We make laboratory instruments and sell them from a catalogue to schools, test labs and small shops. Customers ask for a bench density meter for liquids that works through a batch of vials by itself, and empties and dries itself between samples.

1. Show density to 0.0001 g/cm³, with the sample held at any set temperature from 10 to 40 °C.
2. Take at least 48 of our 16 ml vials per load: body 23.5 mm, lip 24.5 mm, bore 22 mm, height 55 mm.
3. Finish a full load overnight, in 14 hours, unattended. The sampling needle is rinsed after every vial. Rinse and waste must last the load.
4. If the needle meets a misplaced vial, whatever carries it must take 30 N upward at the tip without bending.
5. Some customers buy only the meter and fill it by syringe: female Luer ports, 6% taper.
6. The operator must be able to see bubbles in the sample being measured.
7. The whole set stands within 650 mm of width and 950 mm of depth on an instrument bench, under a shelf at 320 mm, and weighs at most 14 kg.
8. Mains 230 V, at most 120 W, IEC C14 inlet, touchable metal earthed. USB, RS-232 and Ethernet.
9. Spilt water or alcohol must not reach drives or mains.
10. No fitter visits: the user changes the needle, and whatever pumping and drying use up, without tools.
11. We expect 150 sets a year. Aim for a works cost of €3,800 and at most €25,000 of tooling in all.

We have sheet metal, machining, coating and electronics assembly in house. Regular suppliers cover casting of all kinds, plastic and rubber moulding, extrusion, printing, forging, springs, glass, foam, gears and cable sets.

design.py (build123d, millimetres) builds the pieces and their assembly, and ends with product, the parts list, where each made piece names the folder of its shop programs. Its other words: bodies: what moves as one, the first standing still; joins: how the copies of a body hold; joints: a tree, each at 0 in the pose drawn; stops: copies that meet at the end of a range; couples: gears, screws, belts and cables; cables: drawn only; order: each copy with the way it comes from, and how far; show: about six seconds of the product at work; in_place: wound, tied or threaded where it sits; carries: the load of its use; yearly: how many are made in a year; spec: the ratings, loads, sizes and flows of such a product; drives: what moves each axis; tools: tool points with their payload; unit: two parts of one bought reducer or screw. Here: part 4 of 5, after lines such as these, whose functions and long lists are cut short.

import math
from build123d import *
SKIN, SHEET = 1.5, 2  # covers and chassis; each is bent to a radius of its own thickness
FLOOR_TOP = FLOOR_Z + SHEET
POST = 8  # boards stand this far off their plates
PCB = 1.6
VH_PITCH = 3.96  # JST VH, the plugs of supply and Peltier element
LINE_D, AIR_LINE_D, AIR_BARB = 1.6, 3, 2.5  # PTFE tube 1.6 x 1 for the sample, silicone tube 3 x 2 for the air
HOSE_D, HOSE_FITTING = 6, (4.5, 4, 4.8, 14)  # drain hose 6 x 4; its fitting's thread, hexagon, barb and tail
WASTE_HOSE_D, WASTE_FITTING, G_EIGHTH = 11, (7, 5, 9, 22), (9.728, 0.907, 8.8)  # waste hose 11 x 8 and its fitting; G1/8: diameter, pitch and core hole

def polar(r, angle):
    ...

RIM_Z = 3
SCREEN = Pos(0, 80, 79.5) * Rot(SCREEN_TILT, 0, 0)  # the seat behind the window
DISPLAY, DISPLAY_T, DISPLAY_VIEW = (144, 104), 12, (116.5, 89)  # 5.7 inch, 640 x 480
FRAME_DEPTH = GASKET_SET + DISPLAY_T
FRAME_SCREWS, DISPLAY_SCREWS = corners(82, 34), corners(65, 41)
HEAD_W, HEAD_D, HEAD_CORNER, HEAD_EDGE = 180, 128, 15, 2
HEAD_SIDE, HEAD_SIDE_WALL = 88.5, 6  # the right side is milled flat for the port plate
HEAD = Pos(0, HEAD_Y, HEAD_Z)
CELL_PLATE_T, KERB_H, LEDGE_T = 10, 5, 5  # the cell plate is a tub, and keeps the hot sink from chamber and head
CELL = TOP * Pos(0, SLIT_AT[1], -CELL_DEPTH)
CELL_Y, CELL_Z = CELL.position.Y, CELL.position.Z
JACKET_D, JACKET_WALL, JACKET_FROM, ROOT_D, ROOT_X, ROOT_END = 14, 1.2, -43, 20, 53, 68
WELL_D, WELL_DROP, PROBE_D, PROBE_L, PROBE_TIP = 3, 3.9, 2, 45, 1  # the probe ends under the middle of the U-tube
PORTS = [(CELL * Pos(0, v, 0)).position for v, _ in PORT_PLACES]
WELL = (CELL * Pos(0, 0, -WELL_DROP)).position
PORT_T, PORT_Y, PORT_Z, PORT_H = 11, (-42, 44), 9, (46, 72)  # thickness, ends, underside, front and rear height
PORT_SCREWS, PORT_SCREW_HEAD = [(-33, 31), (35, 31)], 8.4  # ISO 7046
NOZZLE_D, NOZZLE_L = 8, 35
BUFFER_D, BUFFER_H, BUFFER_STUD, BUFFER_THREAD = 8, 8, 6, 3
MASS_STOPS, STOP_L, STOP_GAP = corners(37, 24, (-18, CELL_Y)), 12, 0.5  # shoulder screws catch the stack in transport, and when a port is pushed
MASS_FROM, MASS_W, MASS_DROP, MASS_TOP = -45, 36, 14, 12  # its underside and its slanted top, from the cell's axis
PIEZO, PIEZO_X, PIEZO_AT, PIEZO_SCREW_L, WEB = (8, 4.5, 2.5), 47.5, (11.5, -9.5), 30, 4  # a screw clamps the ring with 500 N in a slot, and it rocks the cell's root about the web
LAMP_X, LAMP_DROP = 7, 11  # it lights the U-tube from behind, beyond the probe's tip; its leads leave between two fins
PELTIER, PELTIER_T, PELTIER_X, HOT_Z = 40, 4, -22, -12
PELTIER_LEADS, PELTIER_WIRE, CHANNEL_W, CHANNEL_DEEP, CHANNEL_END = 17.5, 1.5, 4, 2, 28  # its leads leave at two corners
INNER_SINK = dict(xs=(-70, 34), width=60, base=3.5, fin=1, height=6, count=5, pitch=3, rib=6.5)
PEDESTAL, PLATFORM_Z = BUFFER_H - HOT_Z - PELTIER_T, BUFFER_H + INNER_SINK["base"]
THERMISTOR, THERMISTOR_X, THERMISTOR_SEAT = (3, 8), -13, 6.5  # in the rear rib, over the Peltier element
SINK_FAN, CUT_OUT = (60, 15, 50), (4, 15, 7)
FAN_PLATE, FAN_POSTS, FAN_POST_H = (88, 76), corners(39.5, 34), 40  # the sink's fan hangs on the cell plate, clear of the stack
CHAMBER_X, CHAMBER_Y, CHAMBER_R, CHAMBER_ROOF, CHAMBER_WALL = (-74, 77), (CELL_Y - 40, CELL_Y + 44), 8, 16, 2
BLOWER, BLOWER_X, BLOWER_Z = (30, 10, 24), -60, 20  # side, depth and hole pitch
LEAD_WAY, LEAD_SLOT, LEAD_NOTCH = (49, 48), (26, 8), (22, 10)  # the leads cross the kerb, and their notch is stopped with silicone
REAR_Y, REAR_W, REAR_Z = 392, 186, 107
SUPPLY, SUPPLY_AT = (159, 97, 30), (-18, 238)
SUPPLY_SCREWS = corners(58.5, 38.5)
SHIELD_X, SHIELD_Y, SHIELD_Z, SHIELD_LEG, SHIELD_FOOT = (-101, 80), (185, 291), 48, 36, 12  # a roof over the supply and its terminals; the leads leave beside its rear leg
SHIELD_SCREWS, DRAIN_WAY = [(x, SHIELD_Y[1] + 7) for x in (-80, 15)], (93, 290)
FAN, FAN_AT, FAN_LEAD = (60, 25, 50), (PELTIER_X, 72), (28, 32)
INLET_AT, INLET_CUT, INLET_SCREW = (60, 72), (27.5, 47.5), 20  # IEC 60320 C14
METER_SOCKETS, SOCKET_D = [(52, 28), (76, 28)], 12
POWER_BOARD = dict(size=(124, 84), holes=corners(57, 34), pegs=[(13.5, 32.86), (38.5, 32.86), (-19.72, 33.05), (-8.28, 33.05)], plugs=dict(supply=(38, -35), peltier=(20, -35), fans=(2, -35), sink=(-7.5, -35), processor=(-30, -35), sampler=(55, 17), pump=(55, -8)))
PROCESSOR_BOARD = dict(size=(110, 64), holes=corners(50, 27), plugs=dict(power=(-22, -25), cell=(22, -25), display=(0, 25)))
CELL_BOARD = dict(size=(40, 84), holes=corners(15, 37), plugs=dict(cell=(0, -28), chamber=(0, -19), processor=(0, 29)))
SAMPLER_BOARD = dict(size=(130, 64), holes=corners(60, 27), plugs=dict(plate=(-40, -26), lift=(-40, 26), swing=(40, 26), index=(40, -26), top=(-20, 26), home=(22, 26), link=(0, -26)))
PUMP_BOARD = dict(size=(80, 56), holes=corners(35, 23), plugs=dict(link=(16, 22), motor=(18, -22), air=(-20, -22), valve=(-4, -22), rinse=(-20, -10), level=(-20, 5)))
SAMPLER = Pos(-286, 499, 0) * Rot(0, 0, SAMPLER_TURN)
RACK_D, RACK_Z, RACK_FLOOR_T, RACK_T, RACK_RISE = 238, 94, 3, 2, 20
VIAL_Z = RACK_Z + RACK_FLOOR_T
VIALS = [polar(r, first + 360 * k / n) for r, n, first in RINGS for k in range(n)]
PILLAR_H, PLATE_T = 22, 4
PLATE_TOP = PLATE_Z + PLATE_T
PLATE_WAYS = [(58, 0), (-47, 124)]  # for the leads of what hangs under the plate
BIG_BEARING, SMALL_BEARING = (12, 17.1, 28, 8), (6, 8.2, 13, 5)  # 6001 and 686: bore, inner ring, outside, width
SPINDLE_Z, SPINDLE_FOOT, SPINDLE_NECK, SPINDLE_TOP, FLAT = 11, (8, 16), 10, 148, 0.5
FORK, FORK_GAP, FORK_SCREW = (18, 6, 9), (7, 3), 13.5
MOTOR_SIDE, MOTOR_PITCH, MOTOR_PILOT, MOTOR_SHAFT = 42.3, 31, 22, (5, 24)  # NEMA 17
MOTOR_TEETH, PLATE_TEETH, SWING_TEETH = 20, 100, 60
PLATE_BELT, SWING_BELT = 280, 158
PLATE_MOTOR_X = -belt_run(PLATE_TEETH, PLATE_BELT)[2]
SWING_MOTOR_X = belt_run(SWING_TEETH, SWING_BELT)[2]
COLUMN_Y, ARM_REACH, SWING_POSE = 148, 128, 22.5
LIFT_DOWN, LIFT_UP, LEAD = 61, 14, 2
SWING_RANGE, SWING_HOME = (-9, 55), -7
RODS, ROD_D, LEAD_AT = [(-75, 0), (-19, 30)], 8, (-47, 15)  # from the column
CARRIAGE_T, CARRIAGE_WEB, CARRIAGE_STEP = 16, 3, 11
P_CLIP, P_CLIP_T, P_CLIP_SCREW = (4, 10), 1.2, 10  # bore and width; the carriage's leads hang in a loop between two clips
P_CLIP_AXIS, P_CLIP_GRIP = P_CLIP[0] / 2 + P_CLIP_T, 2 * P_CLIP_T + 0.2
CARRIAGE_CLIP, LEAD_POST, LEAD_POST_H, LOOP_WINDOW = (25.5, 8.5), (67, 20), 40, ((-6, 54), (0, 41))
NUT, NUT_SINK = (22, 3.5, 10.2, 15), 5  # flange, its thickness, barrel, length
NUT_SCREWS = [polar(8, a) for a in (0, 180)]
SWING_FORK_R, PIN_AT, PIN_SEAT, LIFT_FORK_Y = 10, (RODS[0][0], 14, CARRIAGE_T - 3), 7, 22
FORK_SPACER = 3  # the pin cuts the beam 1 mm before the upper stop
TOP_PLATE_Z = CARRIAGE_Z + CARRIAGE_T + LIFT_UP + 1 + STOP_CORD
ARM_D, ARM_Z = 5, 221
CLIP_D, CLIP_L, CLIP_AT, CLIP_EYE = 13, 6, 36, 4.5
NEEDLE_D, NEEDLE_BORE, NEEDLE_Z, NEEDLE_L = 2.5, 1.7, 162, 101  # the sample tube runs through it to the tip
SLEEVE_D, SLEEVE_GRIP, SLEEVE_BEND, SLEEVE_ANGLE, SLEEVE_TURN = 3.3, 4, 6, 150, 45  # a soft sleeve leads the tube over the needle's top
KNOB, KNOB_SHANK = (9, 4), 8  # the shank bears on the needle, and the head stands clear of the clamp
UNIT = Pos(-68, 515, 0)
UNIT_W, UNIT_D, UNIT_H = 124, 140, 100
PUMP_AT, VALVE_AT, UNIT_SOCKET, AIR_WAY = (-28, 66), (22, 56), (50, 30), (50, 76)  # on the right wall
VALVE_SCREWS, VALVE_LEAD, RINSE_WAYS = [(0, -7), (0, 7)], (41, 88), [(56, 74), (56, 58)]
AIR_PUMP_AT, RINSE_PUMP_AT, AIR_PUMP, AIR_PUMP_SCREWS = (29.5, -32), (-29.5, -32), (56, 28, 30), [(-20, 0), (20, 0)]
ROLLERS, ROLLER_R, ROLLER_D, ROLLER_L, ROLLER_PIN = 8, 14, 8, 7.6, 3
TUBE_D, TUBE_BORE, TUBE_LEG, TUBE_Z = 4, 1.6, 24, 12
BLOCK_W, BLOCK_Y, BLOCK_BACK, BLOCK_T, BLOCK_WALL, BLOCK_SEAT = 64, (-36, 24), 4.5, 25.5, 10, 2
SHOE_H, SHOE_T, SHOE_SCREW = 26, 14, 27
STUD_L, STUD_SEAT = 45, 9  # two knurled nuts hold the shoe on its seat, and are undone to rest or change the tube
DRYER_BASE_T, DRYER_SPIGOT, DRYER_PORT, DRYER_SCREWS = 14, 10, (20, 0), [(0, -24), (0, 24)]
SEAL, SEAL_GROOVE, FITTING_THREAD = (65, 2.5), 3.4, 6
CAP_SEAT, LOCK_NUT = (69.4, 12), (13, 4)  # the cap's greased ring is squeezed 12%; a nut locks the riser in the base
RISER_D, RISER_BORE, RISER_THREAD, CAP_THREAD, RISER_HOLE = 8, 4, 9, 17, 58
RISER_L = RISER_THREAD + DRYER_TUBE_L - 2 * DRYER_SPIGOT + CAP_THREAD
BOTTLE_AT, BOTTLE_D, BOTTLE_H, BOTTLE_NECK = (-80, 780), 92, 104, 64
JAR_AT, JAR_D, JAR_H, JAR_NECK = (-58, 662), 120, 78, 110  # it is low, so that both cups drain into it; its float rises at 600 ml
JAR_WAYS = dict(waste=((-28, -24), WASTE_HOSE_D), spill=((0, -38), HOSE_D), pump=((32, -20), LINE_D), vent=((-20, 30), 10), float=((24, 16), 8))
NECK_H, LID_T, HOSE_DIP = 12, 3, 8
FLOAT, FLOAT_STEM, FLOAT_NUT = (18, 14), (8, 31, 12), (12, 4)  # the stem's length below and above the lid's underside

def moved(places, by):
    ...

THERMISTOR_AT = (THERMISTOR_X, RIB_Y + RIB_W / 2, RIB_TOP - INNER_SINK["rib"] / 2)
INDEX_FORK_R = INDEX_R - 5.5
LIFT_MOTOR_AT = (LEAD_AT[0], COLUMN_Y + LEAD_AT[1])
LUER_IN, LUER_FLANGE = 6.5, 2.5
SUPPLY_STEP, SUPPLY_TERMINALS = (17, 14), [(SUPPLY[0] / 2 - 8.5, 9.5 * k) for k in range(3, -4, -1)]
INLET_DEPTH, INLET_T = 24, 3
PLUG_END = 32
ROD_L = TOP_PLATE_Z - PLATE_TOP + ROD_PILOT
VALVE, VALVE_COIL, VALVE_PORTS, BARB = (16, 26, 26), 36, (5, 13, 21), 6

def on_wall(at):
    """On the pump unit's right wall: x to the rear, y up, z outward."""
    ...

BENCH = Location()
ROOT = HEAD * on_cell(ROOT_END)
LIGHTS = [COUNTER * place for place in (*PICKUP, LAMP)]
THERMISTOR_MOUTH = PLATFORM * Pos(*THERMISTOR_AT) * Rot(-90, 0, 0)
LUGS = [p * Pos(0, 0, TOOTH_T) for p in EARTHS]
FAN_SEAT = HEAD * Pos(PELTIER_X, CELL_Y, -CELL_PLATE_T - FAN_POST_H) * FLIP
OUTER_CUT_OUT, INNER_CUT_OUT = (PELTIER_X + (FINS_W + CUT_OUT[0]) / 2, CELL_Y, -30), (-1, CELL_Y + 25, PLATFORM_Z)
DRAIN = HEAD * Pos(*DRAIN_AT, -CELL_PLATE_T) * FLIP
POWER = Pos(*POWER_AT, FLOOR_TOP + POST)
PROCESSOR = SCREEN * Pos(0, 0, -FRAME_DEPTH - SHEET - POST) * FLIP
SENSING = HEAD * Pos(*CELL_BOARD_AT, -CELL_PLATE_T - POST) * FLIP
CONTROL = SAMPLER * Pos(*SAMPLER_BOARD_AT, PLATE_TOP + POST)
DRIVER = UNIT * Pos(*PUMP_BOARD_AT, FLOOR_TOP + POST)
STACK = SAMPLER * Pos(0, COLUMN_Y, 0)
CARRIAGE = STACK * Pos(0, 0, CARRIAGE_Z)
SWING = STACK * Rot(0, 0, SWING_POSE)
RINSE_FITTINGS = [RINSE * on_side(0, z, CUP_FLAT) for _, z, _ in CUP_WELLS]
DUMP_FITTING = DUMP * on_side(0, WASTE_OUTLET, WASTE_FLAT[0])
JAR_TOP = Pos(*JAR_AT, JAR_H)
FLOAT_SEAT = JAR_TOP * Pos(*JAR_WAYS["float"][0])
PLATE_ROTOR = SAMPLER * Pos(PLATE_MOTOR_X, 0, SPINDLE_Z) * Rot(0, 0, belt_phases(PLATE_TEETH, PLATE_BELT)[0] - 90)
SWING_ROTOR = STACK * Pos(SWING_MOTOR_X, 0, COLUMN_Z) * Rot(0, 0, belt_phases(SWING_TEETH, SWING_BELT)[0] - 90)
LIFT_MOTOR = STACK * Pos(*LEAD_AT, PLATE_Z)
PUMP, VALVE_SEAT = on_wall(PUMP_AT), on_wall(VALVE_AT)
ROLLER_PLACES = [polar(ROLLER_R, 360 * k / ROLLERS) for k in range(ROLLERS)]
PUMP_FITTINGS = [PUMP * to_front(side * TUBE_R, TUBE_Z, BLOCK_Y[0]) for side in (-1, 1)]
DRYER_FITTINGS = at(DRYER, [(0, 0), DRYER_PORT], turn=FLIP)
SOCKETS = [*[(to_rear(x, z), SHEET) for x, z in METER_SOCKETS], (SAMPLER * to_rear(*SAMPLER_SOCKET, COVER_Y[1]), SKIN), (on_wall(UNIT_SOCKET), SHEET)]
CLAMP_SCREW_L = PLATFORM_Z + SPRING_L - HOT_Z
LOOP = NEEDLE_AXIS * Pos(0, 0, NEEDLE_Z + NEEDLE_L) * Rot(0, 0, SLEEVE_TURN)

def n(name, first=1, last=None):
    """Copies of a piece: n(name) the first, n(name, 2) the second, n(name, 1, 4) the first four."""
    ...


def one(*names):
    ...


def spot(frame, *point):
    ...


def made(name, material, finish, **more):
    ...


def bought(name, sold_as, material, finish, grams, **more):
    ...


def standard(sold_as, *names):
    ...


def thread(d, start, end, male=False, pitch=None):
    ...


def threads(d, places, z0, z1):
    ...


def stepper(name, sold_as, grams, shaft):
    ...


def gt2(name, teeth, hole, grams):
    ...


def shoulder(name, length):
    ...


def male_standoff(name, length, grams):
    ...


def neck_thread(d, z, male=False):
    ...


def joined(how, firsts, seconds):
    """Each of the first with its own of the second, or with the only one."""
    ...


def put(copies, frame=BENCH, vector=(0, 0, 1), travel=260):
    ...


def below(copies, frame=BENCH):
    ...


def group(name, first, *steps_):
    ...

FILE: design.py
def cable(d, finish, *legs, bend=4):
    """A lead or tube along legs of (body, frame, points), with its corners rounded to bend diameters."""
    points = [(body, (frame * Pos(*p)).position) for body, frame, *run in legs for p in run]
    ways = [(b[1] - a[1]) for a, b in zip(points, points[1:])]
    through_ = [(*points[0], ways[0])]
    for k, ((body, p), a, b) in enumerate(zip(points[1:], ways, ways[1:])):
        cut = min(bend * d * math.tan(math.radians(a.get_angle(b)) / 2) + 0.5, a.length * (0.98 if k == 0 else 0.49), b.length * (0.98 if k == len(ways) - 2 else 0.49))
        through_ += [(body, p - a.normalized() * cut, a), (body, p + b.normalized() * cut, b)]
    through_.append((*points[-1], ways[-1]))
    return {"d": d, "finish": finish, "through": [[body, [round(v, 2) for v in p], [round(v, 3) for v in along.normalized()]] for body, p, along in through_]}


def pair(d, apart, *legs):
    """The red and the black lead of one part, side by side."""
    return [cable(d, finish, *[(body, Pos(*(side * v / 2 for v in apart)) * frame, *run) for body, frame, *run in legs]) for side, finish in ((1, "red plastic"), (-1, "black plastic"))]


def leg(frame, *points):
    return ("bench", frame, *points)


def into(frame, board, plug_name, dx=0, rise=18):
    """The last stretch of a lead, down into its plug on a board."""
    x, y = board["plugs"][plug_name]
    return leg(frame, (x + dx, y, rise), (x + dx, y, PCB + 1))


def out_of(*args, **more):
    body, frame, *points = into(*args, **more)
    return (body, frame, *points[::-1])


def over_kerb(x):
    """From inside the chamber through its notch, and down the slot behind it."""
    return [(x, LEAD_RUN, KERB_H + 2.5), (x, LEAD_WAY[1], KERB_H + 2.5), (x, LEAD_WAY[1], -CELL_PLATE_T - POST - 16)]


def cell_lead(k, plug_name, dx, rise, *points):
    """Two leads from a part of the oscillator or the chamber to neighbouring pins on the cell board."""
    x = LEAD_WAY[0] - 4 + 2 * k
    run = [*points, (x, LEAD_RUN, rise), *over_kerb(x)]
    return [cable(0.7, finish, leg(Pos(*[side / 4] * 3) * HEAD, *run), into(SENSING, CELL_BOARD, plug_name, dx - side, 16)) for side, finish in ((1, "red plastic"), (-1, "black plastic"))]


def behind(frame, *distances):
    """Points on the axis of a part in the chamber."""
    return [spot(HEAD.inverse() * frame, 0, 0, z) for z in distances]


def peltier_lead(side):
    y, z = CELL_Y + side * PELTIER_LEADS, HOT_Z + PELTIER_T / 2
    return [(PELTIER_X + PELTIER / 2, y, z), (CHANNEL_END - 2.5, y, z)]


def cut_out_lead(side):
    """From the chamber's cut-out to the underside of the cell plate."""
    x, y, z = INNER_CUT_OUT[0] + CUT_OUT[1] / 2, INNER_CUT_OUT[1] + 1.5 * side, INNER_CUT_OUT[2] + CUT_OUT[0] / 2
    return [(x, y, z), (x + 5.5 - side, y, z), (x + 7.5 - side, LEAD_RUN, z), *over_kerb(LEAD_WAY[0] - 8.5 - side)]


def over_needle():
    """The sample tube, from the needle's tip round the bend of its sleeve."""
    tangent = SLEEVE_BEND * math.tan(math.radians(SLEEVE_ANGLE / 4))
    (x1, z1), (x2, z2) = polar(2 * tangent, 90 - SLEEVE_ANGLE / 2), polar(3 * tangent, 90 - SLEEVE_ANGLE)
    return ("arm", LOOP, (0, 0, -NEEDLE_L), (0, 0, tangent), (x1, 0, tangent + z1), (x1 + x2, 0, tangent + z1 + z2))


def into_jar(name, rise):
    """The last stretch of a hose, which ends over the highest level."""
    (x, y), _ = JAR_WAYS[name]
    return leg(JAR_TOP, (x, y, rise), (x, y, -HOSE_DIP))


def lift_loop(dy):
    """Down through the carriage's clip, round a hanging loop and through the clip on the post."""
    x, y, z = CARRIAGE_STEP + P_CLIP_AXIS, CARRIAGE_CLIP[0] + P_CLIP_SCREW + dy, PLATE_TOP + LEAD_POST_H + P_CLIP_AXIS
    fixed = LEAD_POST[1] + P_CLIP_SCREW + dy
    return ("carriage", CARRIAGE, (x, y, CARRIAGE_T + 5), (x, y, 2)), leg(STACK, (x, y, z - 22), (LEAD_POST[0] - 21, fixed, z - 22), (LEAD_POST[0] - 21, fixed, z), (LEAD_POST[0] + 19 + 2 * dy, fixed, z))


def barb(at, side, rise=0):
    """The tip of a small pump's inlet (-1) or outlet (1), in the pump unit."""
    return at[0] - AIR_PUMP[0] / 2 + 12, at[1] + 7 * side, FLOOR_TOP + AIR_PUMP[2] + BARB + rise


def rinse_line(k, side):
    """From the rinse pump out through the unit's left wall."""
    (y, z), tip = RINSE_WAYS[k], barb(RINSE_PUMP_AT, side)
    return leg(UNIT, tip, (*tip[:2], z), (tip[0], y, z), (-UNIT_W / 2 - 14, y, z))


def terminal(k, rise):
    x, y = moved([SUPPLY_TERMINALS[k]], SUPPLY_AT)[0]
    return (x, y, FLOOR_TOP + SUPPLY_STEP[1] + 2 + rise)


def socket_lead(k):
    return leg(SOCKETS[k][0], (0, 0, -10), (0, 0, -26))

def to_port(k):
    """A tube from behind the head, along the port plate and into a Luer plug."""
    x, y, z = ROOT_END + NOZZLE_L + LUER_FLANGE, PORTS[k].Y, PORTS[k].Z
    return [(60, HEAD_D / 2 + 20, 22 + 3 * k), (HEAD_SIDE + PORT_T + 1.5, PORT_Y[1] + 2, 22 + 3 * k), (x + 8 - 2 * k, y + 12, z - 2), (x + 6 - k, y, z), (x - LUER_FLANGE - LUER_IN, y, z)]


def swing_to(ring):
    """The swing and the plate's turn, of two to three places, that bring the needle over a vial of a ring."""
    r, places, first = ring
    angle = math.degrees(math.acos((COLUMN_Y**2 + ARM_REACH**2 - r**2) / (2 * COLUMN_Y * ARM_REACH)))
    x, y = polar(ARM_REACH, angle - 90)
    return {"swing": round(angle - SWING_POSE, 2), "plate": round((math.degrees(math.atan2(COLUMN_Y + y, x)) - first) % (360 / places) + 720 / places, 2)}


WHITE, WHITE_PLASTIC, BLACK_PLASTIC = "#e9eae8 paint", "#f4f4f8 plastic", "#101216 plastic"
ALU, SHEET_ALU, ACETAL, STAINLESS, HARDENED = "aluminium 6061-T6", "aluminium 5052-H32", "acetal (POM)", "stainless steel 303", "stainless steel 420"
LIFT_UNIT = "lead screw stepper motor 17 x 20, Tr8 x 2, 100 long, 24 V 1 A, 0.14 N m"
DISPLAY_UNIT = "touch display module 5.7 inch TFT 640 x 480 with controller, 5 V 3 W"
INLET_BACK = REAR_Y - INLET_DEPTH
LEAD_RUN, HOSE_TIP, WASTE_TIP = CHAMBER_Y[1] - 8, HOSE_FITTING[1] + HOSE_FITTING[3], WASTE_FITTING[1] + WASTE_FITTING[3]
FIN_WAY = (CELL_Y + 1.5 * INNER_SINK["pitch"], PLATFORM_Z + INNER_SINK["height"] / 2)
EARTH_STACK = "Toothed washer", "Earth terminal", "Spring washer", "Earth screw"
ROLLER_NAMES = [f"roller {k + 1}" for k in range(ROLLERS)]

product = {
    "name": "Density meter with vial autosampler",
    "yearly": 150,
    "pieces": {
        **made("Meter body", "aluminium A356", WHITE),
        **made("Head", "aluminium A356", WHITE),
        **made("Blue panel", "acrylic", "#17224f plastic"),
        **made("Port plate", "PTFE", WHITE_PLASTIC),
        **made("Nozzle", "PTFE", WHITE_PLASTIC),
        **made("Cell plate", "bakelite", "#3a2418 plastic"),
        **made("Outer sink", "aluminium 6063-T6", "aluminium"),
        **made("Inner sink", "aluminium 6063-T6", "aluminium"),
        **made("Spring", "stainless steel 304", "stainless steel"),
        **made("Counter mass", "brass C360", "brass"),
        **made("Nozzle keeper", ALU, "aluminium"),
        **made("Fan plate", SHEET_ALU, "aluminium"),
        **made("Air chamber", "PA12", WHITE_PLASTIC),
        **made("Floor foam", "foam", "dark grey foam"),
        **made("Collar foam", "foam", "dark grey foam"),
        **made("Lid foam", "foam", "dark grey foam"),
        **made("Display gasket", "foam", "black foam"),
        **made("Display frame", SHEET_ALU, "aluminium"),
        **made("Meter chassis", SHEET_ALU, "aluminium"),
        **made("Fan hood", SHEET_ALU, WHITE),
        **{name: piece for board in ("Power", "Processor", "Cell", "Sampler", "Pump") for name, piece in made(f"{board} board", "FR4", "green plastic").items()},
        **made("Plinth", SHEET_ALU, WHITE),
        **made("Sampler cover", SHEET_ALU, WHITE),
        **made("Lift hood", SHEET_ALU, WHITE),
        **made("Rinse cup", ACETAL, WHITE_PLASTIC),
        **made("Drive plate", ALU, "aluminium"),
        **made("Spindle housing", ALU, "aluminium"),
        **made("Spindle", STAINLESS, "stainless steel"),
        **made("Index disc", "stainless steel 304", "stainless steel"),
        **made("Rack hub", ACETAL, BLACK_PLASTIC),
        **made("Rack floor", SHEET_ALU, "black anodised aluminium"),
        **made("Rack disc", SHEET_ALU, "black anodised aluminium"),
        **made("Carriage", ALU, "aluminium"),
        **made("Top plate", ALU, "aluminium"),
        **made("Column", HARDENED, "stainless steel"),
        **made("Swing flag", "stainless steel 304", "stainless steel"),
        **made("Cross head", STAINLESS, "stainless steel"),
        **made("Arm", HARDENED, "stainless steel"),
        **made("Tube clip", ACETAL, WHITE_PLASTIC),
        **made("Needle clamp", ACETAL, WHITE_PLASTIC),
        **made("Needle", "stainless steel 316", "stainless steel"),
        **made("Pump case", SHEET_ALU, WHITE),
        **made("Pump cover", SHEET_ALU, WHITE),
        **made("Pump block", ALU, "black anodised aluminium", threads=[thread(4, (x, BLOCK_SEAT, TUBE_Z), (x, BLOCK_SEAT - STUD_SEAT - 1.5, TUBE_Z)) for x in (-SHOE_SCREW, SHOE_SCREW)]),
        **made("Pump rotor", ALU, "aluminium"),
        **made("Roller", ACETAL, WHITE_PLASTIC),
        **made("Pump shoe", ACETAL, BLACK_PLASTIC),
        **made("Pump window", "acrylic", "clear"),
        **made("Dryer base", ALU, "aluminium", threads=threads(RISER_D, [(0, 0)], DRYER_BASE_T + DRYER_SPIGOT, DRYER_BASE_T + DRYER_SPIGOT - RISER_THREAD - 1)),
        **made("Dryer tube", "acrylic", "#8d8f9b plastic"),
        **made("Dryer cap", ACETAL, "#a9adc2 plastic", threads=threads(RISER_D, [(0, 0)], -DRYER_SPIGOT, CAP_THREAD + 2 - DRYER_SPIGOT)),
        **made("Riser", ALU, "aluminium", threads=[thread(RISER_D, (0, 0, a), (0, 0, b), True) for a, b in ((0, RISER_THREAD + LOCK_NUT[1] + 2), (RISER_L, RISER_L - CAP_THREAD - 2))]),
        **made("Rim gasket", "rubber", "black rubber"),
        **made("Port foam", "foam", "dark grey foam"),
        **made("Supply shield", SHEET_ALU, "aluminium"),
        **made("Hood gasket", "foam", "light grey foam"),
        **made("Deck collar", "foam", "dark grey foam"),
        **made("Rack seat", STAINLESS, "stainless steel"),
        **made("Peltier collar", "foam", "dark grey foam"),
        **made("Waste cup", ACETAL, WHITE_PLASTIC),
        **standard("ISO4762 M4x25", "Head screw"),
        **standard("ISO4762 M4x30", "Piezo screw"),
        **standard("ISO4762 M3x6", "Buffer screw"),
        **standard("ISO4762 M3x18", "Sink fan screw"),
        **standard("ISO4762 M3x20", "Mass screw"),
        **standard("ISO7380 M3x5", "Supply screw"),
        **standard("ISO7380 M3x6", "Shield screw", "Display screw", "Fan hood screw", "Board screw", "Hood screw", "Swing motor screw", "Valve screw", "Air pump screw", "Fan plate screw"),
        **standard("ISO7380 M3x8", "Frame screw", "Motor screw", "Chamber screw", "Cup screw", "Column screw"),
        **standard("ISO7380 M3x10", "Rack screw"),
        **standard("ISO7380 M3x12", "Fork screw", "Lift fork screw", "Rack floor screw"),
        **standard("ISO7380 M3x16", "Nut screw"),
        **standard("ISO7380 M4x6", "Cover screw", "Keeper screw"),
        **standard("ISO7380 M4x8", "Foot screw", "Housing screw", "Dryer screw", "Earth screw", "Spindle screw", "Clip screw"),
        **standard("ISO7380 M4x10", "Chassis screw", "Pillar screw", "Rod foot screw", "Rod top screw", "Post screw"),
        **standard("ISO10642 M3x8", "Inlet screw"),
        **standard("ISO10642 M3x10", "Block screw"),
        **standard("ISO10642 M3x12", "Nozzle screw"),
        **bought("Port screw", "countersunk screw with cross recess ISO 7046 M4 x 16, stainless", "stainless steel 304", "stainless steel", 1.7, threads=[thread(4, (0, 0, 2 - PORT_SCREW_HEAD / 2), (0, 0, -16), True)]),
        **standard("ISO4026 M3x4", "Pulley screw", "Rotor screw"),
        **standard("ISO4026 M3x10", "Seat screw"),
        **standard("ISO4026 M4x6", "Arm screw"),
        **standard("TAPPING 2.9x13", "Blower screw"),
        **standard("TAPPING 4.8x9.5", "Fan screw"),
        **standard("CLINCH M3", "Rear nut", "Shield nut", "Sink fan nut"),
        **standard("CLINCH M4", "Earth nut", "Foot nut", "Cover nut"),
        **standard("STANDOFF M3x10", "Short standoff"),
        **standard("STANDOFF M3x12", "Long standoff"),
        **standard("DIN466 M6", "Rack nut"),
        **standard("DIN466 M4", "Shoe nut"),
        **standard("ROD M4x45", "Shoe screw"),
        **standard("ISO4035 M8", "Riser nut"),
        **standard("FOOT 12x3.5", "Rack foot"),
        **standard("BEARING 6001", "Spindle bearing inner ring", "Spindle bearing outer ring"),
        **standard("BEARING 686", "Column bearing inner ring", "Column bearing outer ring"),
        **standard("ORING 7.5x2", "Stop ring"),
        **standard("ORING 65x2.5", "Dryer seal"),
        **standard("ISO2338 2x20", "Flag pin"),
        **bought("Cross pin", "slotted spring pin ISO 8752 2 x 10, heavy duty, stainless", "stainless steel 420", "stainless steel", 0.15, flexible=True),
        **standard("ISO2338 3x10", "Drive pin"),
        **standard("ISO2338 3x12", "Roller pin", "Stop pin"),
        **shoulder("Clamp screw", CLAMP_SCREW_L),
        **shoulder("Stop screw", STOP_L),
        **bought("Nozzle seal", "ORING 3x1.5", "FFKM rubber", "black rubber", 0.05),
        **bought("Toothed washer", "serrated lock washer DIN 6798 A M4, stainless", "stainless steel 304", "stainless steel", 0.1),
        **bought("Small toothed washer", "serrated lock washer DIN 6798 A M3, stainless", "stainless steel 304", "stainless steel", 0.05),
        **bought("Spring washer", "spring lock washer DIN 127 B M4, stainless", "stainless steel 304", "stainless steel", 0.2),
        **bought("Spindle washer", "large washer ISO7093 M4, 12 x 1, stainless", "stainless steel 304", "stainless steel", 0.8),
        **bought("Column washer", "large washer ISO7093 M3, 9 x 0.8, stainless", "stainless steel 304", "stainless steel", 0.35),
        **bought("Window screw", "knurled thumb screw M3 x 8, with collar, head 12 x 7.5", "stainless steel 303", "stainless steel", 3.7, threads=[thread(3, (0, 0, 0), (0, 0, -8), True)]),
        **male_standoff("Cell standoff", POST, 1.7),
        **male_standoff("Fan post", FAN_POST_H, 8.8),
        **bought("Lead post", "hexagon standoff M4 x 40, female-female, 7 across flats", "brass", "nickel", 10, threads=threads(4, [(0, 0)], 0, LEAD_POST_H)),
        **bought("Lead clip", "nylon P-clip 4 mm, 10 wide, M4, black", "PA6", "black plastic", 0.55, flexible=True),
        **bought("Needle collar", "crimp sleeve 2.5 x 4 x 2, stainless", "stainless steel 316", "stainless steel", 0.12),
        **bought("Waste cap", "silicone cap for 26 mm, pierced 4 mm", "silicone", "#efeedd plastic", 1.8),
        **bought("Waste fitting", "hose barb fitting G1/8 with sealing ring, hose 8 mm, straight, PVDF", "PVDF", WHITE_PLASTIC, 3.2, threads=[thread(G_EIGHTH[0], (0, 0, 0), (0, 0, -WASTE_FITTING[0]), True, G_EIGHTH[1])]),
        **bought("Drain fitting", "hose barb fitting M5 with sealing ring, hose 4 mm, straight, PVDF", "PVDF", WHITE_PLASTIC, 0.7, threads=[thread(5, (0, 0, 0), (0, 0, -HOSE_FITTING[0]), True)]),
        **bought("Sight glass", "borosilicate glass 44 x 17 x 2", "glass", "clear", 3.4),
        **bought("Glass cell", "borosilicate U-tube measuring cell, 0.8 ml, in a helium-filled jacket with a probe well", "glass", "clear", 23),
        **bought("Luer plug", "male Luer connector, PP, for 1.6 mm tube", "PP", WHITE_PLASTIC, 0.15),
        **bought("Grommet", "rubber grommet for a 20 mm hole, 20 x 15, 4 mm panel", "rubber", "black rubber", 1.8, flexible=True),
        **bought("Lead grommet", "rubber grommet for a 12 mm hole, 12 x 8, 2 mm panel", "rubber", "black rubber", 0.95, flexible=True),
        **bought("Small grommet", "rubber grommet for a 6 mm hole, 6 x 4, 2 mm panel", "rubber", "black rubber", 0.2),
        **bought("Thermal cut-out", "bimetal thermal cut-out 80 C, 24 V 5 A", "PBT", "white plastic", 1.5),
        **bought("Chamber cut-out", "bimetal thermal cut-out 55 C, 24 V 5 A", "PBT", "white plastic", 1.5),
        **bought("Peltier element", "Peltier element 40 x 40 x 4, edges sealed with silicone, 24 V 72 W", "ceramic", "white ceramic", 24),
        **bought("Buffer", "rubber buffer mount 8 x 8 M3, stud 6 mm and tapped hole", "rubber", "black rubber", 1.5, threads=[thread(3, (0, 0, 0), (0, 0, -BUFFER_STUD), True), thread(3, (0, 0, BUFFER_H), (0, 0, BUFFER_H - BUFFER_THREAD))]),
        **bought("Piezo exciter", "piezo ring actuator, multilayer, 8 x 4.5 x 2.5, driven at 3.3 V", "ceramic", "green plastic", 0.7),
        **bought("Temperature probe", "Pt1000 temperature sensor 2 x 45, class AA, four wires", "stainless steel 304", "stainless steel", 0.7),
        **bought("Sink thermistor", "NTC temperature sensor 10 kilohm in a sleeve 3 x 8", "stainless steel 304", "stainless steel", 0.3),
        **bought("Pickup emitter", "LED 3 mm flat top, 940 nm, 20 mA", "epoxy", "clear", 0.1),
        **bought("Pickup detector", "phototransistor light sensor 3 mm flat top", "epoxy", "black plastic", 0.1),
        **bought("Sight lamp", "white LED 3 mm flat top, 10 mA", "epoxy", "clear", 0.1),
        **bought("Circulation fan", "axial fan 30 x 30 x 10, 5 V 0.5 W, 7 m3/h", "PBT", "black plastic", 8),
        **bought("Sink fan", "axial fan 60 x 60 x 15, 24 V 1.7 W, 28 m3/h", "PBT", "black plastic", 35),
        **bought("Exhaust fan", "axial fan 60 x 60 x 25, 24 V 2 W, 38 m3/h", "PBT", "black plastic", 55),
        **bought("Display", DISPLAY_UNIT, "steel", "black paint", 230, threads=threads(3, DISPLAY_SCREWS, -DISPLAY_T, 5 - DISPLAY_T)),
        **bought("Touch screen", DISPLAY_UNIT, "glass", "#f6f8fa plastic", 26),
        **bought("Power supply", "enclosed power supply 100 to 240 V in, 24 V 150 W, 6.5 A, 159 x 97 x 30", "aluminium", "aluminium", 480, threads=threads(3, SUPPLY_SCREWS, 0, 4)),
        **bought("Mains inlet", "IEC appliance inlet with switch and fuse, C14, 250 V 10 A, screwed", "PA6 V0", "black plastic", 24),
        **bought("Earth terminal", "ring terminal M4, 1.5 mm2", "copper", "tin", 0.8),
        **bought("Link socket", "round panel socket M12 x 1, keyed, 5 pins, 60 V 3 A", "brass", "nickel", 6, threads=[thread(SOCKET_D, (0, 0, a), (0, 0, b), True, 1) for a, b in ((0, -10), (2, 8.5))]),
        **bought("Socket nut", "panel nut M12 x 1", "brass", "nickel", 1.2, threads=[thread(SOCKET_D, (0, 0, 0), (0, 0, 2.5), pitch=1)]),
        **bought("Link plug", "round cable plug M12 x 1, keyed, 5 pins, 60 V 3 A", "brass", "nickel", 11, threads=[thread(SOCKET_D, (0, 0, 2.5), (0, 0, 9), pitch=1)]),
        **bought("Foot", "rubber foot 22 x 7 with steel washer, screw hole M4", "rubber", "black rubber", 3),
        **bought("Deck plug", "hole plug 10 mm, domed head 13", "PA6", WHITE_PLASTIC, 0.6),
        **bought("Pillar", "hexagon standoff M4 x 22, female-female, 7 across flats", "brass", "nickel", 5.5, threads=threads(4, [(0, 0)], 0, PILLAR_H)),
        **bought("Rack spacer", "hexagon standoff M3 x 18, female-female, 5.5 across flats", "aluminium 6061", "black anodised aluminium", 1, threads=threads(3, [(0, 0)], 0, RACK_RISE - RACK_T)),
        **bought("Vial", "sample vial 22 x 55, 16 ml", "PP", "clear", 3.2),
        **stepper("Plate motor", "NEMA stepper motor 17, 42 x 34, D shaft 5, 24 V 1 A, 0.26 N m", 215, "Plate motor shaft"),
        **stepper("Swing motor", "NEMA stepper motor 17, 42 x 20, D shaft 5, 24 V 1 A, 0.14 N m", 135, "Swing motor shaft"),
        **stepper("Pump motor", "NEMA stepper motor 17, 42 x 40, D shaft 5, 24 V 1.2 A, 0.42 N m", 275, "Pump motor shaft"),
        **stepper("Lift motor", LIFT_UNIT, 135, "Lead screw"),
        **bought("Lead nut", LIFT_UNIT, "brass", "brass", 13, threads=threads(3, NUT_SCREWS, 0, -NUT[1])),
        **gt2("Motor pulley", MOTOR_TEETH, MOTOR_SHAFT[0], 6),
        **gt2("Plate pulley", PLATE_TEETH, SPINDLE_FOOT[0], 78),
        **gt2("Swing pulley", SWING_TEETH, SMALL_BEARING[0], 31),
        **bought("Plate belt", f"timing belt round-tooth 2 mm, 6 wide, endless, {PLATE_BELT} long", "rubber", "black rubber", 2.1, flexible=True),
        **bought("Swing belt", f"timing belt round-tooth 2 mm, 6 wide, endless, {SWING_BELT} long", "rubber", "black rubber", 1.2, flexible=True),
        **bought("Light fork", "slotted optical sensor, 3 mm gap, upright, 5 V", "PC", "black plastic", 1.2),
        **bought("Lift fork", "slotted optical sensor, 3 mm gap, lying, 5 V", "PC", "black plastic", 1.2),
        **bought("Guide rod", "hardened and ground stainless linear shaft 8 h6 x 98.5, ends tapped M4", "stainless steel 420", "ground steel", 37, threads=threads(4, [(0, 0)], 0, 10) + threads(4, [(0, 0)], ROD_L, ROD_L - 10)),
        **bought("Rod bush", "flanged plain bush 8 x 10 x 7.5, flange 15, plastic", "filled PA6 with solid lubricant", "dark grey plastic", 0.5),
        **bought("Column bush", "flanged plain bush 7 x 9 x 7.5, flange 14, plastic", "filled PA6 with solid lubricant", "dark grey plastic", 0.4),
        **bought("Column wiper", "flat EPDM rubber washer 6.5 x 20 x 1", "rubber", "black rubber", 0.35, flexible=True),
        **bought("Spacer sleeve", "spacer sleeve 6.1 x 8 x 10", "brass", "brass", 1.8),
        **bought("Fork spacer", "spacer sleeve 3.2 x 6 x 3", "brass", "brass", 0.5),
        **bought("Thumb screw", "knurled nylon thumb screw M3 x 8, head 9", "PA6", WHITE_PLASTIC, 0.35, threads=[thread(3, (0, 0, 0), (0, 0, -KNOB_SHANK), True)]),
        **bought("Needle sleeve", "silicone tube 1.5 x 3, 20 long", "silicone", "#e6e4c8 plastic", 0.14),
        **bought("Pump tube", "peristaltic pump tube TPE 1.6 x 4, 105 long", "TPE", "#e8ddb0 plastic", 1.1, tube=TUBE_D),
        **bought("Pump connector", "PVDF bulkhead fitting M5, barb 2 and a nut for 1.6 mm tube", "PVDF", WHITE_PLASTIC, 0.8, threads=[thread(5, (0, 0, 0), (0, 0, -12), True)]),
        **{name: piece for use in ("Dryer", "Rinse") for name, piece in bought(f"{use} fitting", "hose fitting M5 x 6 long with sealing ring, barb 2.5", "brass", "nickel", 2, threads=[thread(5, (0, 0, 0), (0, 0, -FITTING_THREAD), True)]).items()},
        **bought("Valve", "3/2-way solenoid valve with isolating diaphragm, PVDF and FFKM, 24 V 3.4 W, two hollow screws for 1.6 mm tube, barb 2.5, M3 inserts", "PVDF", "black plastic", 55, threads=threads(3, VALVE_SCREWS, 0, 6)),
        **bought("Air pump", "diaphragm air pump 24 V 4 W, 3 l/min, with intake filter, barb 2.5, M3 inserts", "PA6", "black plastic", 70, threads=threads(3, AIR_PUMP_SCREWS, 0, 5)),
        **bought("Rinse pump", "diaphragm liquid pump 24 V 3 W, 60 ml/min, PP and FFKM, barb 2.5, M3 inserts", "PP", "black plastic", 70, threads=threads(3, AIR_PUMP_SCREWS, 0, 5)),
        **bought("Silica gel", "silica gel beads in a mesh bag, 160 ml", "silica gel", "#d9a24a plastic", 125),
        **bought("Waste jar", "low wide-neck jar 600 ml, 780 ml to the brim", "HDPE", WHITE_PLASTIC, 66, threads=neck_thread(JAR_NECK, JAR_H, True)),
        **bought("Jar lid", "screw lid 110 with three hose holes, a vent and a hole for a float switch", "PP", WHITE_PLASTIC, 33, threads=neck_thread(JAR_NECK, 0)),
        **bought("Float switch", "float switch M8, PP, contact opens on rising, 50 V 0.5 A", "PP", WHITE_PLASTIC, 6, threads=[thread(FLOAT_STEM[0], (0, 0, 0), (0, 0, FLOAT_STEM[2]), True)]),
        **bought("Float nut", "nylon nut M8, 12 across flats, 4 high", "PA6", WHITE_PLASTIC, 0.35, threads=threads(FLOAT_STEM[0], [(0, 0)], 0, FLOAT_NUT[1])),
        **bought("Rinse bottle", "wide-neck jar 600 ml", "HDPE", WHITE_PLASTIC, 42, threads=neck_thread(BOTTLE_NECK, BOTTLE_H, True)),
        **bought("Bottle lid", "screw lid 64 with a tube hole and a vent", "PP", WHITE_PLASTIC, 12, threads=neck_thread(BOTTLE_NECK, 0)),
    },
    "bodies": {
        "bench": one("Meter body"),
        "rack": [*one("Spindle", "Index disc", "Plate pulley", "Spindle washer", "Spindle screw", "Rack seat", "Seat screw", "Drive pin", "Rack hub", "Rack nut", "Rack floor"), *n("Rack foot", 1, 6), *n("Spindle bearing inner ring", 1, 2), *n("Pulley screw", 3), *n("Rack disc", 1, 2), *n("Rack spacer", 1, 6), *n("Rack floor screw", 1, 9), *n("Rack screw", 1, 9), *n("Vial", 1, len(VIALS))],
        "plate rotor": one("Plate motor shaft", "Motor pulley", "Pulley screw"),
        "lift rotor": one("Lead screw"),
        "carriage": [*one("Carriage", "Lead nut", "Flag pin", "Stop pin", "Lead clip", "Clip screw", "Swing motor", "Swing belt"), *n("Nut screw", 1, 2), *n("Rod bush", 1, 4), *n("Swing motor screw", 1, 4), *n("Column bearing outer ring", 1, 2), *n("Keeper screw", 1, 2), *n("Light fork", 2), *n("Fork screw", 2)],
        "swing rotor": [*one("Swing motor shaft"), *n("Motor pulley", 2), *n("Pulley screw", 2)],
        "arm": [*one("Column", "Spacer sleeve", "Swing flag", "Swing pulley", "Column washer", "Column screw", "Cross head", "Arm screw", "Arm", "Tube clip", "Needle clamp", "Thumb screw", "Needle", "Needle collar", "Needle sleeve"), *n("Cross pin", 1, 2), *n("Column bearing inner ring", 1, 2), *n("Pulley screw", 4)],
        "pump rotor": [*one("Pump motor shaft", "Pump rotor", "Rotor screw"), *n("Roller pin", 1, ROLLERS)],
        **{name: n("Roller", k + 1) for k, name in enumerate(ROLLER_NAMES)},
    },
    # Set screws, shoulder screws, studs, the riser's foot and all screws on moving parts go in with thread lock.
    "joins": [
        *joined("glue", one("Blue panel", "Sight glass"), one("Head")),
        *joined("glue", [*n("Sight glass", 2), *one("Lid foam")], one("Air chamber")),
        *joined("glue", [*one("Floor foam", "Collar foam"), *n("Rim gasket", 1, 2)], one("Cell plate")),
        *joined("glue", one("Hood gasket", "Deck collar"), one("Sampler cover")),
        *joined("glue", one("Column wiper"), one("Lift hood")),
        *joined("glue", n("Rack foot", 1, 6), one("Rack floor")),
        *joined("glue", one("Chamber cut-out", "Sink thermistor"), one("Inner sink")),
        *joined("glue", one("Thermal cut-out", "Peltier collar"), one("Outer sink")),
        *joined("glue", one("Glass cell", "Pickup emitter", "Pickup detector", "Sight lamp"), one("Counter mass")),
        *joined("glue", one("Temperature probe", "Peltier collar", "Display gasket", "Dryer tube"), one("Glass cell", "Floor foam", "Meter body", "Dryer base")),
        *joined("snap", n("Lead grommet", 1, 2), one("Meter chassis")),
        *joined("snap", one("Deck plug"), one("Sampler cover")),
        *joined("snap", n("Grommet", 1, 2), one("Drive plate")),
        *joined("snap", [*n("Small grommet", 1, 3), *n("Lead grommet", 3)], one("Pump case")),
        *joined("press", [*n("Rear nut", 1, 4), *n("Shield nut", 1, 2), *n("Earth nut", 1, 2), *n("Foot nut", 1, 4), *n("Short standoff", 1, 4)], one("Meter chassis")),
        *joined("press", n("Short standoff", 5, 8), one("Display frame")),
        *joined("press", n("Sink fan nut", 1, 4), one("Fan plate")),
        *joined("press", [*n("Short standoff", 9, 12), *n("Foot nut", 10, 13), *n("Cover nut", 5, 8)], one("Pump case")),
        *joined("press", n("Long standoff", 1, 4), one("Drive plate")),
        *joined("press", [*n("Foot nut", 5, 9), *n("Cover nut", 1, 4)], one("Plinth")),
        *joined("press", one("Column bush"), one("Top plate")),
        *joined("press", n("Spindle bearing inner ring", 1, 2), one("Spindle")),
        *joined("press", n("Spindle bearing outer ring", 1, 2), one("Spindle housing")),
        *joined("press", [*n("Column bearing outer ring", 1, 2), *n("Rod bush", 1, 4), *one("Flag pin", "Stop pin")], one("Carriage")),
        *joined("press", one("Drive pin"), one("Rack seat")),
        *joined("press", n("Stop ring", 1, 4), n("Guide rod", 1, 2)),
        *joined("press", one("Tube clip", "Needle clamp"), one("Arm")),
        *joined("press", n("Cross pin") * 2, one("Column", "Cross head")),
        *joined("press", n("Cross pin", 2) * 2, one("Arm", "Needle clamp")),
        *joined("press", one("Needle sleeve", "Waste cap", "Port foam"), one("Needle", "Waste cup", "Head")),
        *joined("crimp", one("Needle collar"), one("Needle")),
        *joined("press", n("Luer plug", 1, 2), n("Nozzle", 1, 2)),
        *joined("press", n("Roller pin", 1, ROLLERS), one("Pump rotor")),
        *joined("press", n("Pump connector", 1, 2), one("Pump tube")),
        *joined("rests", n("Vial", 1, len(VIALS)), one("Rack floor")),
        *joined("rests", one("Silica gel"), one("Dryer base")),
    ],
    "joints": [
        {"name": "plate", "type": "hinge", "on": "bench", "moves": "rack", "at": spot(SAMPLER, 0, 0, RACK_Z), "axis": [0, 0, 1]},
        {"name": "plate motor", "type": "hinge", "on": "bench", "moves": "plate rotor", "at": spot(PLATE_ROTOR, 0, 0, MOTOR_SHAFT[1]), "axis": [0, 0, 1]},
        {"name": "lift", "type": "slide", "on": "bench", "moves": "carriage", "at": spot(CARRIAGE, *LEAD_AT, 0), "axis": [0, 0, 1], "range": [-LIFT_DOWN, LIFT_UP]},
        {"name": "lift motor", "type": "hinge", "on": "bench", "moves": "lift rotor", "at": spot(LIFT_MOTOR), "axis": [0, 0, 1]},
        {"name": "swing", "type": "hinge", "on": "carriage", "moves": "arm", "at": spot(CARRIAGE, 0, 0, CARRIAGE_T), "axis": [0, 0, 1], "range": list(SWING_RANGE)},
        {"name": "swing motor", "type": "hinge", "on": "carriage", "moves": "swing rotor", "at": spot(SWING_ROTOR, 0, 0, MOTOR_SHAFT[1]), "axis": [0, 0, 1]},
        {"name": "pump", "type": "hinge", "on": "bench", "moves": "pump rotor", "at": spot(PUMP), "axis": [1, 0, 0]},
        *[{"name": name, "type": "hinge", "on": "pump rotor", "moves": name, "at": spot(PUMP, x, y, TUBE_Z), "axis": [1, 0, 0]} for name, (x, y) in zip(ROLLER_NAMES, ROLLER_PLACES)],
    ],
    "stops": [{"joint": "lift", "at": -LIFT_DOWN, "between": one("Rod bush", "Stop ring")}, {"joint": "lift", "at": LIFT_UP, "between": [*n("Rod bush", 3), *n("Stop ring", 3)]},
              *[{"joint": "swing", "at": end, "between": one("Swing flag", "Stop pin")} for end in SWING_RANGE]],
    "couples": [
        {"follows": "plate motor", "drive": "plate", "between": one("Motor pulley", "Plate pulley"), "belt": "Plate belt-1"},
        {"follows": "swing motor", "drive": "swing", "between": [*n("Motor pulley", 2), *one("Swing pulley")], "belt": "Swing belt-1"},
        {"follows": "lift motor", "drive": "lift", "ratio": -360 / LEAD, "between": one("Lead screw", "Lead nut"), "unit": True},
    ],
    "drives": [
        {"joint": "plate", "by": one("Plate motor", "Plate motor shaft"), "rated": 0.6, "peak": 1.2, "speed": 60},
        {"joint": "lift", "by": one("Lift motor", "Lead screw"), "rated": 30, "peak": 60, "speed": 25},
        {"joint": "swing", "by": one("Swing motor", "Swing motor shaft"), "rated": 0.2, "peak": 0.4, "speed": 30},
        {"joint": "pump", "by": one("Pump motor", "Pump motor shaft"), "rated": 0.2, "peak": 0.4, "speed": 600},
    ],
    "tools": [{"on": "Needle-1", "at": spot(SWING, 0, -ARM_REACH, NEEDLE_Z), "payload_kg": 0.05}, {"on": "Rack floor-1", "at": spot(SAMPLER, 0, 0, VIAL_Z), "payload_kg": 0.85}],
    # Mains, 100 to 240 V, 1.5 A: inlet with fuse and two-pole switch, which cuts all drives, to the supply; earth to the chassis, and from there to the supply's case and the body.
    # 24 V, 6.5 A, from the supply to the power board: Peltier element 1.8 A (bridge, through the cut-outs of both sinks), two fans 0.2 A, sampler link 1.5 A, pump link 1.2 A.
    # 5 V, 1.5 A, from the power board's converter: processor board, display 0.6 A, cell board with circulation fan, lamp, pickup, piezo, Pt1000 and thermistor. The boards make their own 3.3 V.
    # Sampler board, by its link: a chopper driver each for plate, lift and swing, 1 A each; 5 V and an input for each of the three light forks.
    # Pump board, by its link: a chopper driver for the pump 1.2 A, and a switch each for the valve 0.15 A, the air pump 0.17 A and the rinse pump 0.13 A; 5 V and an input for the jar's float switch.
    # Each link's fifth core takes earth from the power board to the other board; plated rings round the screw holes pass it to the standoffs. Pump unit and sampler's drives run in turn.
    # Every lead and hose between chassis and body, or between the pump's case and cover, lies in a loop that lets the two part by 150 mm.
    "cables": [
        cable(2.2, "brown plastic", leg(BENCH, (INLET_AT[0] - 7, INLET_BACK, 60), (55, 335, 60), (55, 304, 38), terminal(0, 13), terminal(0, 0))),
        cable(2.2, "blue plastic", leg(BENCH, (INLET_AT[0] + 7, INLET_BACK, 66), (67, 335, 66), (67, 304, 38), (67, 272, 38), terminal(1, 13), terminal(1, 0))),
        cable(2.2, "green plastic", leg(BENCH, (INLET_AT[0], INLET_BACK, 54), (INLET_AT[0], 350, 54)), leg(LUGS[0], (0, 32, 3), (0, 14, 2))),
        cable(2.2, "green plastic", leg(LUGS[1], (1, 14, 2), (1, 28, 3)), leg(BENCH, (72, 340, 40), (74, 266, 38), terminal(2, 13), terminal(2, 0))),
        cable(2.2, "green plastic", leg(LUGS[1], (-1, 14, 2), (-1, 36, 3)), leg(BENCH, (42, 346, 40), (42, 338, 92), (46, 316, 78), (60, 326, 40)), leg(LUGS[2], (0, 30, 2), (0, 14, 2))),
        cable(2.4, "black plastic", leg(BENCH, terminal(4, 0), terminal(4, 18), (46, 252, 43), (46, 304, 43)), into(POWER, POWER_BOARD, "supply", -VH_PITCH, 33)),
        cable(2.4, "red plastic", leg(BENCH, terminal(6, 0), terminal(6, 18), (42, 230, 43), (42, 300, 43)), into(POWER, POWER_BOARD, "supply", VH_PITCH, 26)),
        cable(PELTIER_WIRE, "red plastic", leg(HEAD, *peltier_lead(1), (CHANNEL_END - 2.5, CELL_Y + PELTIER_LEADS, -58)), leg(BENCH, (25, 358, 66), (-30, 358, 66)), into(POWER, POWER_BOARD, "peltier", -2.5, 44)),
        cable(PELTIER_WIRE, "black plastic", leg(HEAD, *peltier_lead(-1), (CHANNEL_END - 2.5, CELL_Y - PELTIER_LEADS, OUTER_CUT_OUT[2])), leg(HEAD * Pos(*OUTER_CUT_OUT), (0, -PELTIER_LEADS, 0), (0, -CUT_OUT[1] / 2, 0))),
        cable(PELTIER_WIRE, "black plastic", leg(HEAD * Pos(*OUTER_CUT_OUT), (0, CUT_OUT[1] / 2, 0), (0, 22, 0), (10, 28, -2), (10, 48, -2)), leg(HEAD, *cut_out_lead(1)[::-1])),
        cable(PELTIER_WIRE, "black plastic", leg(HEAD, *cut_out_lead(-1), (30, LEAD_WAY[1], -54)), leg(BENCH, (30, 362, 70), (-32, 362, 70)), into(POWER, POWER_BOARD, "peltier", 2.5, 48)),
        *pair(1.2, (1, 0, 1), leg(BENCH, (FAN_AT[0] + 22, REAR_Y + 14, FAN_AT[1] - FAN[0] / 2), (FAN_AT[0] + 22, REAR_Y + 14, 36), (FAN_LEAD[0], REAR_Y + 14, FAN_LEAD[1]), (FAN_LEAD[0], REAR_Y - 12, FAN_LEAD[1])), into(POWER, POWER_BOARD, "fans", rise=24)),
        *pair(1.2, (1, 0, 1), leg(FAN_SEAT, (-5, -SINK_FAN[0] / 2, SKIN + 8), (-5, -SINK_FAN[0] / 2 - 14, SKIN + 8)), leg(BENCH, (-88, 306, 66), (-88, 354, 60), (-38, 354, 58)), into(POWER, POWER_BOARD, "sink", rise=40)),
        cable(4, "grey plastic", out_of(POWER, POWER_BOARD, "processor", rise=37), leg(BENCH, (-70, 176, SHIELD_Z + 6), (-84, 140, 34), (-66, 90, 22)), into(PROCESSOR, PROCESSOR_BOARD, "power", rise=30)),
        cable(3.5, "grey plastic", out_of(SENSING, CELL_BOARD, "processor", rise=45), leg(BENCH, (35, 170, SHIELD_Z + 6)), into(PROCESSOR, PROCESSOR_BOARD, "cell", rise=30)),
        cable(1, "#c88a2e plastic", leg(SCREEN, (0, -38, -FRAME_DEPTH), (0, -38, -FRAME_DEPTH - SHEET - POST - 14)), into(PROCESSOR, PROCESSOR_BOARD, "display", rise=14)),
        cable(3.5, "grey plastic", socket_lead(0), leg(BENCH, (52, 352, 52)), into(POWER, POWER_BOARD, "sampler", rise=35)),
        cable(3.5, "grey plastic", socket_lead(1), leg(BENCH, (72, 335, 44)), into(POWER, POWER_BOARD, "pump", rise=28)),
        *cell_lead(0, "cell", 0, 21, *[(PIEZO_X + PIEZO[2] / 2, CELL_Y + PIEZO_AT[0] + dy, CELL_Z + PIEZO_AT[1]) for dy in (PIEZO[0] / 2, 14)]),
        *[lead for k in (0, 1) for lead in cell_lead(4 + k, "cell", 4 * k - 8, 25 + 2 * k, *[(x, WELL.Y, WELL.Z - 0.4 + 0.8 * k) for x in (PROBE_TIP - PROBE_L, MASS_FROM - 2.5)], (MASS_FROM - 2.5, LEAD_RUN, 25 + 2 * k))],
        *cell_lead(3, "cell", 4, 34, *behind(LIGHTS[1], 1, LEAD_RUN - CELL_Y - MASS_W / 2)),
        *cell_lead(1, "cell", 8, 21, *behind(LIGHTS[0], 1, 6), (MASS_FROM - 2.5, CELL_Y - 22, 23), (MASS_FROM - 2.5, LEAD_RUN, 21)),
        *cell_lead(2, "chamber", -4, BLOWER_Z - 2, (BLOWER_X + 5, CELL_Y + BLOWER[0] / 2, BLOWER_Z), (BLOWER_X + 5, LEAD_RUN, BLOWER_Z - 2)),
        *cell_lead(6, "chamber", 0, FIN_WAY[1], *behind(LIGHTS[2], 1), (LAMP_X, *FIN_WAY), (INNER_SINK["xs"][1] + 5, *FIN_WAY)),

        *cell_lead(7, "chamber", 4, 16, *behind(THERMISTOR_MOUTH, THERMISTOR[1] - THERMISTOR_SEAT, LEAD_RUN - CELL_Y - THERMISTOR_AT[1])),
        cable(4.5, "grey plastic", leg(SOCKETS[0][0], (0, 0, PLUG_END), (0, 0, PLUG_END + 16)), leg(BENCH, (48, 490, 3), (44, 595, 3), (-128, 595, 3), (-140, 765, 3)), leg(SOCKETS[2][0], (0, 0, PLUG_END + 30), (0, 0, PLUG_END))),
        cable(4.5, "grey plastic", leg(SOCKETS[1][0], (0, 0, PLUG_END), (0, 0, PLUG_END + 16)), leg(BENCH, (52, 520, 30)), leg(SOCKETS[3][0], (0, 0, PLUG_END + 20), (0, 0, PLUG_END))),
        cable(3.5, "grey plastic", leg(SOCKETS[2][0], (0, 0, -10), (0, 0, -130)), leg(SAMPLER, (30, 50, 76)), into(CONTROL, SAMPLER_BOARD, "link", rise=33)),
        cable(2.5, "black plastic", leg(SAMPLER, (PLATE_MOTOR_X, MOTOR_SIDE / 2, 65), (PLATE_MOTOR_X, 42, 65)), into(CONTROL, SAMPLER_BOARD, "plate", rise=22)),
        cable(2.5, "black plastic", leg(SAMPLER, (LIFT_MOTOR_AT[0], LIFT_MOTOR_AT[1] - MOTOR_SIDE / 2, 15), (*PLATE_WAYS[1], 15), (*PLATE_WAYS[1], 68)), into(CONTROL, SAMPLER_BOARD, "lift", rise=25)),
        cable(1.5, "grey plastic", leg(SAMPLER, (INDEX_FORK_R + FORK[0], 0, 26.5), (*PLATE_WAYS[0], 26.5), (*PLATE_WAYS[0], 62)), into(CONTROL, SAMPLER_BOARD, "index", rise=19)),
        cable(1.5, "grey plastic", leg(STACK, (PIN_AT[0], LIFT_FORK_Y + FORK[0] - 1, TOP_PLATE_Z - FORK_SPACER - FORK[1]), (PIN_AT[0], LIFT_FORK_Y + FORK[0] - 1, 72), (-94, 22, 72), (-94, -30, 72)), into(CONTROL, SAMPLER_BOARD, "top", rise=29)),
        cable(2.5, "black plastic", ("carriage", CARRIAGE, (SWING_MOTOR_X, MOTOR_SIDE / 2, 19), (SWING_MOTOR_X, 33, CARRIAGE_T + 5)), *lift_loop(-0.75), leg(STACK, (84, -30, 72)), into(CONTROL, SAMPLER_BOARD, "swing", rise=25), bend=3.2),
        cable(1.5, "grey plastic", ("carriage", CARRIAGE, (3, SWING_FORK_R + FORK[0] - 1.5, -4.5), (24, SWING_FORK_R + FORK[0], -4.5), (24, 28, CARRIAGE_T + 5)), *lift_loop(1.25), leg(STACK, (88, -34, 76)), into(CONTROL, SAMPLER_BOARD, "home", rise=31)),
        cable(3.5, "grey plastic", leg(SOCKETS[3][0], (0, 0, -10), (0, 0, -22)), leg(UNIT, (32, 46, 52)), into(DRIVER, PUMP_BOARD, "link", rise=35)),
        cable(2.5, "black plastic", leg(PUMP, (0, -MOTOR_SIDE / 2, -36), (22, -MOTOR_SIDE / 2 - 4, -38)), into(DRIVER, PUMP_BOARD, "motor", rise=20)),
        *pair(1.2, (0, 1, 1), leg(VALVE_SEAT, (VALVE[0] / 2, VALVE_COIL - 4, 13)), leg(on_wall(VALVE_LEAD), (0, 0, 13), (0, 0, -40)), into(DRIVER, PUMP_BOARD, "valve", rise=40)),
        *[lead for (x, y), plug_name in ((AIR_PUMP_AT, "air"), (RINSE_PUMP_AT, "rinse")) for lead in pair(1.2, (1.2, 1.2, 0), leg(UNIT, (x + 14, y + 12, 26), (x + 8, y + 24, 36)), into(DRIVER, PUMP_BOARD, plug_name, rise=22))],
        *pair(1.2, (0.9, 0.9, 0), leg(FLOAT_SEAT, (0, 0, FLOAT_STEM[2]), (0, 0, 26)), leg(BENCH, (14, 620, 100)), leg(on_wall(VALVE_LEAD), (1.5, -2, 20), (1.5, -2, -46)), into(DRIVER, PUMP_BOARD, "level", rise=42)),
        # Liquid runs from the needle by cell, valve and pump to the jar. The pump draws the line empty; then air goes by cartridge and valve back through cell and needle into the waste cup.
        # The rinse pump feeds the rinse well from the bottle, 5 ml for each vial. Both cups drain to the jar: with three fills of 1.8 ml a vial, a rack gives 550 ml. The cell's tub drains to the bench under the meter.
        cable(LINE_D, WHITE_PLASTIC, over_needle(), ("arm", SWING, (15, -96, 241), (CLIP_EYE, -CLIP_AT - 28, ARM_Z), (CLIP_EYE, -CLIP_AT + 18, ARM_Z)),
              leg(SWING, (8, -10, 176)), leg(STACK, (28, 9, 147), (80, 10, 139), (150, -10, 108)), leg(BENCH, (-40, 560, 112), (-30, 430, 125)), leg(HEAD, *to_port(0)), bend=20),
        cable(LINE_D, WHITE_PLASTIC, leg(HEAD, *to_port(1)[::-1]), leg(BENCH, (40, 440, 118), (34, 530, 60)), leg(VALVE_SEAT, (0, -34, 40), (0, -34, VALVE_PORTS[2]), (0, -VALVE[1] / 2 - BARB, VALVE_PORTS[2])), bend=20),
        cable(LINE_D, WHITE_PLASTIC, leg(VALVE_SEAT, (0, -VALVE[1] / 2 - BARB, VALVE_PORTS[1]), (0, -46, VALVE_PORTS[1])), leg(PUMP_FITTINGS[1], (0, 0, 20), (0, 0, 3 + BARB))),
        cable(LINE_D, WHITE_PLASTIC, leg(PUMP_FITTINGS[0], (0, 0, 3 + BARB), (0, 0, 22)), leg(BENCH, (34, 480, 8), (36, 592, 12), (16, 616, 96)), into_jar("pump", 26)),
        cable(AIR_LINE_D, "clear", rinse_line(0, -1), leg(BENCH, (-146, 700, 96), (-122, BOTTLE_AT[1], 126), (*BOTTLE_AT, 126), (*BOTTLE_AT, 4))),
        cable(AIR_LINE_D, "clear", rinse_line(1, 1), leg(BENCH, (-146, 598, 60), (-122, 596, 80)), leg(RINSE_FITTINGS[0], (0, 0, 32), (0, 0, 4 + BARB))),
        cable(HOSE_D, "clear", leg(RINSE_FITTINGS[1], (0, 0, HOSE_TIP), (0, 0, HOSE_TIP + 26)), into_jar("spill", 38)),
        cable(WASTE_HOSE_D, "clear", leg(DUMP_FITTING, (0, 0, WASTE_TIP), (0, 0, WASTE_TIP + 18)), into_jar("waste", 20)),
        cable(HOSE_D, "clear", leg(DRAIN, (0, 0, HOSE_TIP), (0, 0, HOSE_TIP + 14)), leg(BENCH, (*DRAIN_WAY, 56), (*DRAIN_WAY, RIM_Z))),
        cable(AIR_LINE_D, "clear", leg(UNIT, barb(AIR_PUMP_AT, 1), barb(AIR_PUMP_AT, 1, 20), (10, 60, 68), (-36, 58, 68), (-36, -4, 70)), leg(DRYER_FITTINGS[1], (0, 0, 28), (0, 0, 4 + BARB))),
        cable(AIR_LINE_D, "clear", leg(DRYER_FITTINGS[0], (0, 0, 4 + BARB), (0, 0, 22)), leg(UNIT, (-50, -34, 84), (-50, 50, 86)), leg(on_wall(AIR_WAY), (0, 0, -40), (0, 0, 14), (-10, -24, 12), (-10, -58, 9)), leg(VALVE_SEAT, (0, -38, VALVE_PORTS[0]), (0, -VALVE[1] / 2 - BARB, VALVE_PORTS[0]))),
    ],
    "order": [
        group("oscillator", one("Counter mass"), below(one("Piezo exciter")), put(one("Piezo screw"), ROOT), put(one("Glass cell"), ROOT), below(one("Temperature probe"), ROOT),
              *[put(one(name), place) for name, place in zip(("Pickup emitter", "Pickup detector", "Sight lamp"), LIGHTS)]),
        group("chamber", one("Air chamber"), below(one("Circulation fan")), put(n("Blower screw", 1, 2), vector=(-1, 0, 0)), put(n("Sight glass", 2), CELL), put(one("Lid foam"), CELL)),
        group("sink fan", one("Fan plate"), put(n("Sink fan nut", 1, 4)), below(one("Sink fan")), below(n("Sink fan screw", 1, 4))),
        group("cell module", one("Cell plate"), put(one("Rim gasket")), below(n("Rim gasket", 2)), below(n("Cell standoff", 1, 4)), below(n("Fan post", 1, 4)), below(one("Drain fitting")), put(n("Buffer", 1, 4)), put(one("Floor foam")),
              put(one("Inner sink")), put(n("Buffer screw", 1, 4)), put(n("Stop screw", 1, 4)), put(one("Sink thermistor"), THERMISTOR_MOUTH), put(one("Chamber cut-out")),
              below(one("Peltier collar")), below(one("Peltier element")), below(one("Outer sink")), put(n("Spring", 1, 2)), put(n("Clamp screw", 1, 2)), below(one("Thermal cut-out")),
              below(["@sink fan"]), below(n("Fan plate screw", 1, 4)), put(["@oscillator"]), put(n("Mass screw", 1, 4)),
              put(["@chamber"]), put(n("Chamber screw", 1, 2)), put(one("Collar foam")), below(one("Cell board")), below(n("Board screw", 13, 16))),
        group("ports", one("Nozzle keeper"), below(one("Nozzle"), ROOT), below(n("Nozzle", 2), ROOT), below(n("Nozzle seal", 1, 2), ROOT)),
        group("display frame", one("Display frame"), put(n("Short standoff", 5, 8), SCREEN), put(one("Display", "Touch screen"), SCREEN), below(n("Display screw", 1, 4), SCREEN), put(one("Processor board"), PROCESSOR), put(n("Board screw", 5, 8), PROCESSOR)),
